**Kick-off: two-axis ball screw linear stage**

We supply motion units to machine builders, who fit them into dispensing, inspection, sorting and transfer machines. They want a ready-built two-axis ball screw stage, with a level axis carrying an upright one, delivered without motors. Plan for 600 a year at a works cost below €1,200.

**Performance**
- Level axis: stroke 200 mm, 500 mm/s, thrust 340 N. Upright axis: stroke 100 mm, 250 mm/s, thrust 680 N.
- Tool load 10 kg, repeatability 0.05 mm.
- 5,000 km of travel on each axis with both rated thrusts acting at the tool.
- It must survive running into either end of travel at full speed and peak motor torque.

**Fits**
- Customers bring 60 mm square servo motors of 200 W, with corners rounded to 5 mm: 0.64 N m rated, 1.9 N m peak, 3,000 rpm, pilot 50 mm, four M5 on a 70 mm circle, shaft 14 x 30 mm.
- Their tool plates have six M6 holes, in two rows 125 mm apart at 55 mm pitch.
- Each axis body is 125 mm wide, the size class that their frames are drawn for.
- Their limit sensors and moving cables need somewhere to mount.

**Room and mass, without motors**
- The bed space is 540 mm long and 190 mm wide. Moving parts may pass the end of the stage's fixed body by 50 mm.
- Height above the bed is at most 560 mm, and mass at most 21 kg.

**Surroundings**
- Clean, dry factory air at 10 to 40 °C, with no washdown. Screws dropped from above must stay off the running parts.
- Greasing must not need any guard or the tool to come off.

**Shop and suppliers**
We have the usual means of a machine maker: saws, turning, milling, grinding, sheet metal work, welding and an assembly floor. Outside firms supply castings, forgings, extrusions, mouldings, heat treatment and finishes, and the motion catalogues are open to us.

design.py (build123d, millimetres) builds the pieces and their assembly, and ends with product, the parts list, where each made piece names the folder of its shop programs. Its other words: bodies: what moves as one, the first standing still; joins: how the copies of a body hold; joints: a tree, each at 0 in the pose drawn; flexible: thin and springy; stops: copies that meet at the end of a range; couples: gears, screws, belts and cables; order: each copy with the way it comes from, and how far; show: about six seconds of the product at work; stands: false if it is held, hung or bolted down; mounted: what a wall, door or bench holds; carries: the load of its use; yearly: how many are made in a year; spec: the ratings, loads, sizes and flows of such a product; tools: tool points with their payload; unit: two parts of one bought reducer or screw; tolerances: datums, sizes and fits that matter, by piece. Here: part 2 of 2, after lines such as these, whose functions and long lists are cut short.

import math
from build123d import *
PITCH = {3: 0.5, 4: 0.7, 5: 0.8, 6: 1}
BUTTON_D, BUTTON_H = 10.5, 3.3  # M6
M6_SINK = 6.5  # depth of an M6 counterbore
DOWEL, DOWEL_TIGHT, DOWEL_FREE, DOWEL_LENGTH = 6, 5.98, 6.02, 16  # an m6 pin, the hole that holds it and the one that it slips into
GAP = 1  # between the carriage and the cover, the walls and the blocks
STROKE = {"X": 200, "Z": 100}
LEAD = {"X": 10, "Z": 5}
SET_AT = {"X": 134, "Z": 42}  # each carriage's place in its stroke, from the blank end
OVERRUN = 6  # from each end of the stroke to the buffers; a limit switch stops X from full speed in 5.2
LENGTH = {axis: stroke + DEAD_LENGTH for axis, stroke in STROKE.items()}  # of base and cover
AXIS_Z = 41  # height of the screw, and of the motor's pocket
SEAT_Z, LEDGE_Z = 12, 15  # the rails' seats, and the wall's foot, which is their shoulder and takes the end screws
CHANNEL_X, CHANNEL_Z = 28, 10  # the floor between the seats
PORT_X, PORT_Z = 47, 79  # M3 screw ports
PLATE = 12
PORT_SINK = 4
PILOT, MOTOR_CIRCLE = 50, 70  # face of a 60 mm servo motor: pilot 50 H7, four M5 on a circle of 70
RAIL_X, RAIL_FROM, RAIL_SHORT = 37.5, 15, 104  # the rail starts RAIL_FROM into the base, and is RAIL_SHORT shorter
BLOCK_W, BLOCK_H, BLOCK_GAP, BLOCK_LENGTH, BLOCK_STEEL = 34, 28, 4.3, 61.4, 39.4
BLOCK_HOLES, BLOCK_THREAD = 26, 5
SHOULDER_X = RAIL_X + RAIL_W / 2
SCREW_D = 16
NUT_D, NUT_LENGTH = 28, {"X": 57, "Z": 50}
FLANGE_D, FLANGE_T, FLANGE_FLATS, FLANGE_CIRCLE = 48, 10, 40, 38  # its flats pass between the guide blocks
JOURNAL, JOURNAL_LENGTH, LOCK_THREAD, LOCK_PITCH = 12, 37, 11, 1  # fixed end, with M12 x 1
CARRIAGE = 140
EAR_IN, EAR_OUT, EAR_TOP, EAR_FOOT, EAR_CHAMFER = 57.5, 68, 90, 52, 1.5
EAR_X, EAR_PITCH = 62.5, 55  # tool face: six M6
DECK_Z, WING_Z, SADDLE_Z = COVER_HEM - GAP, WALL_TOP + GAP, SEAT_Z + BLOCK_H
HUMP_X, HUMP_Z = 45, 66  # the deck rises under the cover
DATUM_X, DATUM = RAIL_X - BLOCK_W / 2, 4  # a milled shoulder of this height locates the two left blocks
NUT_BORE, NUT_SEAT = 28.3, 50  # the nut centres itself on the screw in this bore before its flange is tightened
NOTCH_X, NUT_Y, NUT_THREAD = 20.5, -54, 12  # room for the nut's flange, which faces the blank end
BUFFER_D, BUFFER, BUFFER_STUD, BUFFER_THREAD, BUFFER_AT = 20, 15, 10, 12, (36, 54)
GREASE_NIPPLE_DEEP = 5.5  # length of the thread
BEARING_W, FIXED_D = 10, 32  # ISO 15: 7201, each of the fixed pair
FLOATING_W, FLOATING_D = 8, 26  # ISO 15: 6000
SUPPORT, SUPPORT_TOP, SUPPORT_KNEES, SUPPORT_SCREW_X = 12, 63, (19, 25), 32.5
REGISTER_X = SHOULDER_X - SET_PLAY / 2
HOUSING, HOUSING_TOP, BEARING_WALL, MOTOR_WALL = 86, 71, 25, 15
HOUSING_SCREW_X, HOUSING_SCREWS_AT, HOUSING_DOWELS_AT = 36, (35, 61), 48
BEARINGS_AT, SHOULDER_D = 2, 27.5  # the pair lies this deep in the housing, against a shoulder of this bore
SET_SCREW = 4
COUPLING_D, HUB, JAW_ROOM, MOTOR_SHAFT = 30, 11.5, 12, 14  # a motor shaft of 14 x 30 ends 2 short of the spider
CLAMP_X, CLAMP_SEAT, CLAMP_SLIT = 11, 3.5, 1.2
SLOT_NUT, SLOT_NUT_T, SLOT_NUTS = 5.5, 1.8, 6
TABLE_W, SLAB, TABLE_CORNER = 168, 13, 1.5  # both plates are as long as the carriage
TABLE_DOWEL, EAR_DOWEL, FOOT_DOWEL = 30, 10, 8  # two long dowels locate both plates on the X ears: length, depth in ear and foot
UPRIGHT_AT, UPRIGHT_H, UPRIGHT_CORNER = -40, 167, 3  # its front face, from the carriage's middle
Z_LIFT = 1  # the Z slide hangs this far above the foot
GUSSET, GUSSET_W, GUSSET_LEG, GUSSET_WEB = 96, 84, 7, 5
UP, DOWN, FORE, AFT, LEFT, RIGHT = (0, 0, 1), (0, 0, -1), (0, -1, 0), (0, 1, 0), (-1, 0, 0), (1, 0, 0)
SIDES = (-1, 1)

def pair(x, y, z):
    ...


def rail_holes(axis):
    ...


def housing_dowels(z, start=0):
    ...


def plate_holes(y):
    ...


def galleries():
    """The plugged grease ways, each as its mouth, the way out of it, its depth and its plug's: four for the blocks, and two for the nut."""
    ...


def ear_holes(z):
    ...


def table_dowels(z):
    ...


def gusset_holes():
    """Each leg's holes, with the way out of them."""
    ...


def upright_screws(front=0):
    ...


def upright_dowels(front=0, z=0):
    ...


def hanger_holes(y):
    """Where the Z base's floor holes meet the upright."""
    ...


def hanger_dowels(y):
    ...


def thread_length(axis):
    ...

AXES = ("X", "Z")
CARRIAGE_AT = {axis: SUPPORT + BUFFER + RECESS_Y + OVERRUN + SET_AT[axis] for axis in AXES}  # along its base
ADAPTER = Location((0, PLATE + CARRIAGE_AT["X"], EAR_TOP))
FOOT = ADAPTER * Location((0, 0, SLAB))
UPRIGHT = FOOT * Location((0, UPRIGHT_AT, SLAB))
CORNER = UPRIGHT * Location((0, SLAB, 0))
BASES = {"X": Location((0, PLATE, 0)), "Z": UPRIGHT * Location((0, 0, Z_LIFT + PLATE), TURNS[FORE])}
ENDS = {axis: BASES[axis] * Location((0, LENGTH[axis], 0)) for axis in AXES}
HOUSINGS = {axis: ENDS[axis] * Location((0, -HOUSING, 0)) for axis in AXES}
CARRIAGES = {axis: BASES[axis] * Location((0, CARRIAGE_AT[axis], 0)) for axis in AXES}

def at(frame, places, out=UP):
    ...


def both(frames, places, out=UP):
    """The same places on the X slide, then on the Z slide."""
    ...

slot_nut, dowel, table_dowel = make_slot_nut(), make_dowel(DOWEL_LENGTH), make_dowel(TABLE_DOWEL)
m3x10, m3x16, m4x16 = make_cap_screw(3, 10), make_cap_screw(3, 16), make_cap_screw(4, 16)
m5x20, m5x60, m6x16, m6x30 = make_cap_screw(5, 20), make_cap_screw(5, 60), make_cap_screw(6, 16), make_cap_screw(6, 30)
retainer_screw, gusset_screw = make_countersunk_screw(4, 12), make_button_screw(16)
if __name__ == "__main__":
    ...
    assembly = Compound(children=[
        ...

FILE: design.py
        *[spot * m6x16 for spot in both(ENDS, plate_holes(PLATE - M6_SINK), AFT)],  # Flange screw
        *[spot * m3x16 for spot in both(BASES, pair(PORT_X, PORT_SINK - PLATE, PORT_Z), FORE)],  # Cover screw
        *[spot * m3x16 for spot in both(ENDS, pair(PORT_X, PLATE - PORT_SINK, PORT_Z), AFT)],  # Cover screw
        *[spot * m6x30 for spot in at(FOOT, ear_holes(SLAB - M6_SINK))],  # Table screw
        *[spot * m6x16 for spot in at(FOOT, [(x, y, M6_SINK) for x, y, _ in upright_screws(UPRIGHT_AT)], DOWN)],  # Upright screw
        *[spot * m6x16 for spot in at(UPRIGHT, hanger_holes(SLAB - M6_SINK), AFT)],  # Z base screw
        *[spot * Location((0, 0, -BUTTON_H)) * gusset_screw for places, out in gusset_holes() for spot in at(CORNER, places, out)],  # Gusset screw
        *[spot * table_dowel for spot in at(ADAPTER, table_dowels(-EAR_DOWEL))],  # Table dowel
        *[spot * dowel for spot in at(UPRIGHT, upright_dowels(z=-DOWEL_LENGTH / 2))],  # Dowel
        *[spot * dowel for spot in at(UPRIGHT, hanger_dowels(-DOWEL_LENGTH / 2), AFT)],  # Dowel
        *[spot * dowel for spot in both(HOUSINGS, housing_dowels(SEAT_Z - DOWEL_LENGTH / 2))],  # Dowel
    ])


# ---- The product
def copies(name, first, last):
    return [f"{name}-{k}" for k in range(first, last + 1)]


def of(axis, name, count=1, skip=0):
    """That slide's copies of a piece which both slides share."""
    first = skip + AXES.index(axis) * count
    return copies(name, first + 1, first + count)


def way(axis, direction):
    """A direction on that slide, in the product's frame."""
    x, y, z = direction
    return [x, y, z] if axis == "X" else [x, -z, y]


def point(frame, place):
    return [round(v, 3) for v in (frame * Location(place)).position]


def own_rail_screws(axis):
    return copies(f"{axis} rail screw", 1, len(rail_holes(axis)))


def clamp_screws(axis):
    return of(axis, "Clamp screw") + of(axis, "Clamp screw", skip=2)


def fixed_copies(axis):
    counts = {"End plate": 1, "Motor flange": 1, "Floating support": 1, "Drive housing": 1, "Bearing retainer": 1, "Fixed bearing outer ring": 2,
              "Floating bearing outer ring": 1, "Slot nut": SLOT_NUTS, "Retainer screw": 4, "Housing screw": 4, "Support screw": 2,
              "End plate screw": 4, "Flange screw": 4, "Cover screw": 2}
    return [f"{axis} base-1", f"{axis} cover-1", *copies(f"{axis} rail", 1, 2), *own_rail_screws(axis), *of(axis, "Dowel", 2, 4),
            *of(axis, "Cover screw", 2, 4), *[c for name, count in counts.items() for c in of(axis, name, count)]]


def turning_copies(axis):
    counts = {"Fixed bearing inner ring": 2, "Floating bearing inner ring": 1, "Spacer collar": 2, "Lock nut": 1, "Set screw": 1, "Circlip": 1,
              "Coupling screw hub": 1, "Coupling spider": 1, "Coupling motor hub": 1}
    return [f"{axis} ball screw-1", *clamp_screws(axis), *[c for name, count in counts.items() for c in of(axis, name, count)]]


def sliding_copies(axis):
    counts = {"Grease nipple": 3, "Gallery plug": 6, "Port O-ring": 4, "Buffer": 2, "Block screw": 16, "Nut screw": 6}
    return [f"{axis} carriage-1", f"{axis} ball nut-1", *copies(f"{axis} guide block", 1, 4), *of(axis, "Buffer", 2, 4), *of(axis, "Port O-ring", 1, 8),
            *[c for name, count in counts.items() for c in of(axis, name, count)]]


def slide_order(axis):
    """The groups that are built aside for one slide, and the steps that build the slide."""
    def put(names, direction, travel):
        return {"put": names, "from": way(axis, direction), "travel": travel}

    def one(name):
        return of(axis, name)

    fixed_pair = list(zip(of(axis, "Fixed bearing inner ring", 2), of(axis, "Fixed bearing outer ring", 2)))
    collars, nuts, blocks = of(axis, "Spacer collar", 2), of(axis, "Slot nut", SLOT_NUTS), copies(f"{axis} guide block", 1, 4)
    length = LENGTH[axis]
    groups = [
        {"group": f"{axis} fixed end", "steps": [
            {"put": one("Drive housing")}, put(list(fixed_pair[1]), FORE, 30), put(list(fixed_pair[0]), FORE, 30),
            put(one("Bearing retainer"), FORE, 20), put(of(axis, "Retainer screw", 4), FORE, 25)]},
        {"group": f"{axis} saddle", "steps": [
            {"put": [f"{axis} carriage-1"]}, *[put([plug], out, 25) for plug, (_, out, *_) in zip(of(axis, "Gallery plug", 6), galleries())],
            put(of(axis, "Grease nipple", 3), RIGHT, 15), put(of(axis, "Buffer", 2), FORE, 25), put(of(axis, "Buffer", 2, 4), AFT, 25),
            put(of(axis, "Port O-ring", 1, 8), FORE, 25)]},
        {"group": f"{axis} spindle", "steps": [{"put": [f"{axis} ball screw-1", f"{axis} ball nut-1"]}, put(collars[:1], AFT, 60)]},
        {"group": f"{axis} coupling", "steps": [
            {"put": one("Coupling screw hub") + one("Coupling spider") + one("Coupling motor hub")}, put(clamp_screws(axis), UP, 25)]},
    ]
    # Every screw is tightened at its step.
    steps = [
        {"put": [f"{axis} base-1"]}, put(of(axis, "Dowel", 2, 4), UP, 60), put(copies(f"{axis} rail", 1, 2), UP, 60), put(own_rail_screws(axis), UP, 60),
        put(blocks, FORE, CARRIAGE_AT[axis] + CARRIAGE / 2), put(of(axis, "Port O-ring", 4), UP, 25),
        # The carriage's shoulder is pushed against the left blocks, whose screws go in first.
        put([f"@{axis} saddle"], UP, 60), put(of(axis, "Block screw", 16), UP, 50),
        put([f"@{axis} fixed end"], UP, 60), put(of(axis, "Housing screw", 4), UP, 70),
        # The screw goes in from the open blank end. A key in its tail holds it against the lock nut's socket spanner.
        put([f"@{axis} spindle"], FORE, length), put(collars[1:], AFT, 80), put(one("Lock nut"), AFT, 80), put(one("Set screw"), UP, 40),
        # With the carriage run up to the fixed bearing, the nut centres itself; a long bit reaches its screws from that open end.
        put(of(axis, "Nut screw", 6), FORE, 40),
        put(one("Floating bearing inner ring") + one("Floating bearing outer ring"), FORE, 20), put(one("Circlip"), FORE, 10),
        # The support slides over its bearing up to its stop, and the end plate draws it flush with the base.
        put(one("Floating support"), FORE, 25), put(one("End plate"), FORE, 20), put(of(axis, "End plate screw", 4), FORE, 25),
        put(of(axis, "Support screw", 2), UP, 70), put([f"@{axis} coupling"], AFT, 60),
        *[put([nut], AFT, length) for nut in nuts], put([f"{axis} cover-1"], UP, 40), put(one("Motor flange"), AFT, 20),
        put(of(axis, "Flange screw", 4), AFT, 25), put(of(axis, "Cover screw", 2), FORE, 25), put(of(axis, "Cover screw", 2, 4), AFT, 25),
    ]
    return groups, steps


def made(folder, material, finish="anodised aluminium"):
    return {"folder": folder, "material": material, "finish": finish}


def thread(male, d, pitch, start, end):
    return {"male": male, "d": d, "pitch": pitch, "from": list(start), "to": list(end)}


def drawing(datums, *features):
    return {"general": "ISO 2768-mK", "datums": [list(datum) for datum in datums], "features": list(features)}


def plane(place, within=0.02):
    return {"at": list(place), "place": within}


def bore(place, d, position, size="H7"):
    return {"at": list(place), "d": d, "size": size, "position": position, "ra": 0.8}


def unit_pieces(axis):
    length, body = thread_length(axis), NUT_LENGTH[axis] - FLANGE_T
    rail_length = LENGTH[axis] - RAIL_SHORT
    screw = {"bought": f"ball screw and nut 16 x {LEAD[axis]}, C7, thread {length} long, {10.8 if axis == 'X' else 13.5} kN", "material": "bearing steel"}
    guide = {"bought": f"profile rail 15 with two standard carriages, top grease ports, {rail_length} long, 11.4 kN", "material": "bearing steel", "finish": "ground steel"}
    corners = [(u * BLOCK_HOLES / 2, v * BLOCK_HOLES / 2) for u in SIDES for v in SIDES]
    return {
        f"{axis} ball screw": {**screw, "finish": "bright steel", "grams": round(1.45 * length + 45), "threads": [
            thread(True, SCREW_D, LEAD[axis], (0, 0, 0), (0, 0, length)),
            thread(True, JOURNAL, LOCK_PITCH, (0, 0, -JOURNAL_LENGTH), (0, 0, LOCK_THREAD - JOURNAL_LENGTH))]},
        f"{axis} ball nut": {**screw, "finish": "grey steel", "grams": 241 if axis == "X" else 220, "threads": [
            thread(False, SCREW_D, LEAD[axis], (0, 0, -FLANGE_T), (0, 0, body))]},
        f"{axis} rail": {**guide, "grams": round(1.45 * rail_length)},
        f"{axis} guide block": {**guide, "grams": 180, "threads": [
            thread(False, 4, PITCH[4], (x, y, BLOCK_H), (x, y, BLOCK_H - BLOCK_THREAD)) for x, y in corners]},
    }


AL_6063, AL_6061, STEEL = "aluminium 6063-T6", "aluminium 6061-T6", "steel C45"
FIXED_BEARING = {"bought": "angular contact ball bearing 7201 B 2RS, 12 x 32 x 10, at least 7 kN, matched for preload", "material": "bearing steel", "finish": "bright steel"}
COUPLING = "jaw coupling 30 x 35 with clamp hubs, bores 10 and 14, 7.5 N m"
CLAMP_THREAD = [thread(False, 3, PITCH[3], (CLAMP_X, CLAMP_SLIT / 2, HUB / 2), (CLAMP_X, 9, HUB / 2))]
# All screws but the couplings' are set with medium thread locker, and so are the buffers' studs; plugs and nipples with thread sealant.
SCREWS = {"X rail screw": "M4x16", "Z rail screw": "M4x16", "Block screw": "M4x16", "Nut screw": "M5x20",
          "Housing screw": "M5x20", "Support screw": "M5x60", "End plate screw": "M6x16", "Flange screw": "M6x16", "Cover screw": "M3x16",
          "Table screw": "M6x30", "Upright screw": "M6x16", "Z base screw": "M6x16", "Clamp screw": "M3x10"}
BRACKET = ["Adapter plate-1", "Bracket foot-1", "Bracket upright-1", "Gusset-1", *copies("Table screw", 1, 6), *copies("Upright screw", 1, 4),
           *copies("Z base screw", 1, 6), *copies("Gusset screw", 1, 4), *copies("Table dowel", 1, 2), *copies("Dowel", 1, 4)]
TRAVEL = {axis: [-SET_AT[axis] - OVERRUN, STROKE[axis] - SET_AT[axis] + OVERRUN] for axis in AXES}  # from buffer to buffer
TURN = {axis: 360 / LEAD[axis] for axis in AXES}  # degrees of the screw for one mm
NEAR = {axis: TURN[axis] * -SET_AT[axis] for axis in AXES}  # the screw's angle at each end of the stroke
FAR = {axis: TURN[axis] * (STROKE[axis] - SET_AT[axis]) for axis in AXES}
THRUST = {"X": 340, "Z": 680}  # N, with the user's servo motor of 200 W and 0.64 N m
CARRIERS = {"X": "frame", "Z": "X carriage"}
X_GROUPS, X_STEPS = slide_order("X")
Z_GROUPS, Z_STEPS = slide_order("Z")
TOOL_POINT = point(CARRIAGES["Z"], (0, 0, EAR_TOP))

# Each bearing's centre lies within 0.02 of its height over the rails' seats, and the nut's bore within 0.03 of its place to the blocks.
# With blocks of equal height within 0.03, that uses 0.08 of the nut's float of 0.15.
TOLERANCES = {
    **{f"{axis} base": drawing(
        [(-RAIL_X, RAIL_FROM, SEAT_Z), (-SHOULDER_X, RAIL_FROM, SEAT_Z + GAP), (0, LENGTH[axis], CHANNEL_Z / 2)],
        plane((RAIL_X, RAIL_FROM, SEAT_Z)), plane((SHOULDER_X, RAIL_FROM, SEAT_Z + GAP)), plane((0, RAIL_FROM, 0)),
        *[bore(place, DOWEL_TIGHT, 0.04) for place in housing_dowels(SEAT_Z / 2, LENGTH[axis] - HOUSING)]) for axis in AXES},
    **{f"{axis} carriage": drawing(
        [(-RAIL_X, 0, SADDLE_Z), (-DATUM_X, 0, SADDLE_Z - GAP), (0, NUT_Y, HUMP_Z - GAP)],
        plane((RAIL_X, 0, SADDLE_Z)), *[plane(place) for place in pair(EAR_X, -EAR_PITCH / 2, EAR_TOP)],
        bore((0, NUT_Y + NUT_SEAT / 2, AXIS_Z), NUT_BORE, 0.06, "H8"),
        *[bore(place, DOWEL_TIGHT, 0.04) for place in table_dowels(EAR_TOP - EAR_DOWEL / 2) if axis == "X"]) for axis in AXES},
    "Floating support": drawing(
        [(-CHANNEL_X, SUPPORT / 2, SEAT_Z), (-REGISTER_X, SUPPORT / 2, LEDGE_Z), (0, 0, SUPPORT_TOP - GAP)],
        plane((REGISTER_X, SUPPORT / 2, LEDGE_Z)), bore((0, SUPPORT / 2, AXIS_Z), FLOATING_D, 0.04)),
    "Drive housing": drawing(
        [(HOUSING_SCREW_X, BEARING_WALL / 2, SEAT_Z), (-HOUSING_SCREW_X - DOWEL_FREE / 2, HOUSING_DOWELS_AT, LEDGE_Z)],
        bore((0, BEARINGS_AT + BEARING_W, AXIS_Z), FIXED_D, 0.04), bore((0, HOUSING, AXIS_Z), PILOT, 0.04),
        plane((HOUSING_SCREW_X, HOUSING, AXIS_Z), 0.03)),
    "Bracket upright": drawing([(0, 0, UPRIGHT_H / 2), (0, SLAB / 2, 0)], plane((0, SLAB, UPRIGHT_H / 2))),
    "Gusset": drawing([(0, GUSSET / 2, 0)], plane((0, 0, GUSSET / 2))),
}

product = {
    "name": "Two-axis ball screw linear stage, XZ, 125 wide",
    "yearly": 600,
    "pieces": {
        "X base": made("x_base", AL_6063),
        "Z base": made("z_base", AL_6063),
        "X cover": made("x_cover", AL_6063),
        "Z cover": made("z_cover", AL_6063),
        "X carriage": made("x_carriage", AL_6061),
        "Z carriage": made("z_carriage", AL_6061),
        "End plate": made("end_plate", AL_6061),
        "Motor flange": made("motor_flange", AL_6061),
        "Floating support": made("floating_support", AL_6061),
        "Drive housing": made("drive_housing", AL_6061),
        "Bearing retainer": made("bearing_retainer", STEEL, "blackened steel"),
        "Spacer collar": made("spacer_collar", STEEL, "blackened steel"),
        "Lock nut": made("lock_nut", STEEL, "blackened steel"),
        "Adapter plate": made("adapter_plate", AL_6061),
        "Bracket foot": made("bracket_foot", AL_6061),
        "Bracket upright": made("bracket_upright", AL_6061),
        "Gusset": made("gusset", AL_6063),
        **unit_pieces("X"),
        **unit_pieces("Z"),
        "Fixed bearing inner ring": {**FIXED_BEARING, "grams": 10},
        "Fixed bearing outer ring": {**FIXED_BEARING, "grams": 26},
        "Floating bearing inner ring": {"bought": "BEARING 6000"},
        "Floating bearing outer ring": {"bought": "BEARING 6000"},
        "Circlip": {"bought": "shaft circlip DIN 471 10 x 1, groove 9.6 x 1.1", "material": "spring steel", "finish": "blackened spring steel", "grams": 0.4,
                    "flexible": True},
        "Set screw": {"bought": "brass-tipped socket set screw M3 x 4", "material": "steel, 45H", "finish": "black steel", "grams": 0.2,
                      "threads": [thread(True, 3, PITCH[3], (0, 0, 0.7), (0, 0, SET_SCREW))]},
        "Coupling screw hub": {"bought": COUPLING, "material": "aluminium", "finish": "aluminium", "grams": 23, "threads": CLAMP_THREAD},
        "Coupling spider": {"bought": COUPLING, "material": "polyurethane rubber", "finish": "red plastic", "grams": 4},
        "Coupling motor hub": {"bought": COUPLING, "material": "aluminium", "finish": "aluminium", "grams": 21, "threads": CLAMP_THREAD},
        "Buffer": {"bought": "polyurethane stop buffer 20 x 15, 80 Shore A, bonded to a steel stud M6 x 10", "material": "polyurethane rubber",
                   "finish": "black rubber", "grams": 10, "threads": [thread(True, 6, PITCH[6], (0, 0, 0), (0, 0, -BUFFER_STUD))]},
        "Grease nipple": {"bought": "grease nipple M6, DIN 71412 A, straight", "material": "zinc steel", "finish": "zinc steel", "grams": 3.1,
                          "threads": [thread(True, 6, PITCH[6], (0, 0, -GREASE_NIPPLE_DEEP), (0, 0, 0))]},
        "Gallery plug": {"bought": "ISO4026 M6x6"},
        "Port O-ring": {"bought": "ORING 2.5x1.5", "material": "rubber NBR"},
        "Slot nut": {"bought": "square nut DIN 562 M3", "material": "zinc steel", "finish": "zinc steel", "grams": 0.3,
                     "threads": [thread(False, 3, PITCH[3], (0, 0, 0), (0, 0, -SLOT_NUT_T))]},
        **{name: {"bought": f"ISO4762 {size}", "finish": "nickel steel"} for name, size in SCREWS.items()},
        "Retainer screw": {"bought": "ISO10642 M4x12", "finish": "nickel steel"},
        "Gusset screw": {"bought": "ISO7380 M6x16", "finish": "nickel steel"},
        "Dowel": {"bought": "ISO2338 6x16"},
        "Table dowel": {"bought": "ISO2338 6x30"},
    },
    "bodies": {
        "frame": fixed_copies("X"),
        "X screw": turning_copies("X"),
        "X carriage": sliding_copies("X") + BRACKET + fixed_copies("Z"),
        "Z screw": turning_copies("Z"),
        "Z carriage": sliding_copies("Z"),
    },
    "joins": [
        *[[*of(axis, "Coupling screw hub"), f"{axis} ball screw-1", "clamp"] for axis in AXES],
        *[[*of(axis, "Circlip"), f"{axis} ball screw-1", "snap"] for axis in AXES],  # spread with pliers, it springs into its groove
        # The slot nuts are captive, and free to slide along their slots until a sensor is screwed to them
        *[[nut, "X base-1", "rests"] for nut in of("X", "Slot nut", SLOT_NUTS)],
        *[[nut, below, "rests"] for nut, below in zip(of("Z", "Slot nut", SLOT_NUTS), ["End plate-2", *of("Z", "Slot nut", SLOT_NUTS)])],
        *[[pin, plate, "press"] for pin, plate in zip(copies("Dowel", 1, 8), 4 * ["Bracket upright-1"] + 2 * ["X base-1"] + 2 * ["Z base-1"])],
        *[[pin, "X carriage-1", "press"] for pin in copies("Table dowel", 1, 2)],
    ],
    # The stage has no drives of its own: the user's servo motors clamp into the couplings.
    # The drag of bearings and wipers holds the empty Z carriage. With a tool it runs down, so the Z motor needs a power-off brake of at least 0.2 N m.
    "joints": [joint for axis in AXES for joint in (
        {"name": axis, "type": "slide", "on": CARRIERS[axis], "moves": f"{axis} carriage", "at": point(CARRIAGES[axis], (0, 0, AXIS_Z)),
         "axis": way(axis, AFT), "range": TRAVEL[axis]},
        {"name": f"{axis} screw", "type": "hinge", "on": CARRIERS[axis], "moves": f"{axis} screw",
         "at": point(HOUSINGS[axis], (0, BEARINGS_AT + BEARING_W, AXIS_Z)), "axis": way(axis, FORE),
         "range": [TURN[axis] * end for end in TRAVEL[axis]]},
    )],
    "couples": [{"follows": axis, "drive": f"{axis} screw", "ratio": 1 / TURN[axis], "between": [f"{axis} ball nut-1", f"{axis} ball screw-1"], "unit": True}
                for axis in AXES],
    "stops": [{"joint": axis, "at": end, "between": [of(axis, "Buffer", 2, skip)[0], *of(axis, block)]}
              for axis in AXES for end, skip, block in zip(TRAVEL[axis], (0, 4), ("Floating support", "Drive housing"))],
    "tools": [{"on": "Z carriage-1", "at": TOOL_POINT, "payload_kg": 10}],
    "carries": [{"on": ["Z carriage-1"], "newtons": 100}],  # along Z, the user's motor or its brake holds this load
    "order": [
        *X_GROUPS, *Z_GROUPS,
        {"group": "Z slide", "steps": Z_STEPS},
        {"group": "bracket", "steps": [
            {"put": ["Bracket upright-1"]}, {"put": copies("Dowel", 1, 2), "from": DOWN, "travel": 20},
            {"put": copies("Dowel", 3, 4), "from": FORE, "travel": 20}, {"put": ["Bracket foot-1"], "from": DOWN, "travel": 20},
            {"put": copies("Upright screw", 1, 4), "from": DOWN, "travel": 25}]},
        *X_STEPS,
        {"put": copies("Table dowel", 1, 2), "from": UP, "travel": 20},
        {"put": ["Adapter plate-1"], "from": UP, "travel": 30},
        {"put": ["@bracket"], "from": UP, "travel": 20},
        {"put": copies("Table screw", 1, 6), "from": UP, "travel": 40},
        {"put": ["@Z slide"], "from": FORE, "travel": 60},
        {"put": copies("Z base screw", 1, 6), "from": AFT, "travel": 25},
        {"put": ["Gusset-1"], "from": AFT, "travel": 100},
        {"put": copies("Gusset screw", 1, 2), "from": UP, "travel": 60},
        {"put": copies("Gusset screw", 3, 4), "from": AFT, "travel": 60},
    ],
    "show": [
        {"move": {"X screw": FAR["X"], "Z screw": FAR["Z"]}, "seconds": 0.8},
        {"move": {"Z screw": NEAR["Z"]}, "seconds": 0.8},
        {"move": {"Z screw": FAR["Z"]}, "seconds": 0.8},
        {"move": {"X screw": NEAR["X"]}, "seconds": 1.2},
        {"move": {"Z screw": NEAR["Z"]}, "seconds": 0.8},
        {"move": {"Z screw": FAR["Z"]}, "seconds": 0.8},
        {"move": {"X screw": 0, "Z screw": 0}, "seconds": 1},
    ],
    "tolerances": TOLERANCES,
    "stands": False,
    "mounted": ["X base-1"],  # bolted down from inside; for that, the cover slides out once the end plate is off
    "spec": {
        "size": [TABLE_W, LENGTH["X"] + 2 * PLATE, EAR_TOP + 2 * SLAB + Z_LIFT + LENGTH["Z"] + 2 * PLATE],
        "grams": 18800,
        "rpm": 3000,
        "loads": [  # each screw's rated thrust against the tool, and the motor's peak torque
            {"on": "Z carriage-1", "newtons": THRUST["X"], "way": list(AFT), "at": TOOL_POINT},
            {"on": "Z carriage-1", "newtons": THRUST["Z"], "way": list(DOWN), "at": TOOL_POINT},
            *[{"joint": f"{axis} screw", "newton_metres": 1.9} for axis in AXES]],
        "mates": [["Drive housing-1", "PCD 70"], ["Drive housing-2", "PCD 70"], ["Z carriage-1", "M6"]],
        # The motor, with its rated 640 N mm, is the user's and no piece of the stage
        "work": [{"drive": f"{axis} screw", "by": "motor", "out": axis, "travel": STROKE[axis], "newtons": THRUST[axis], "rated": 640} for axis in AXES],
    },
}
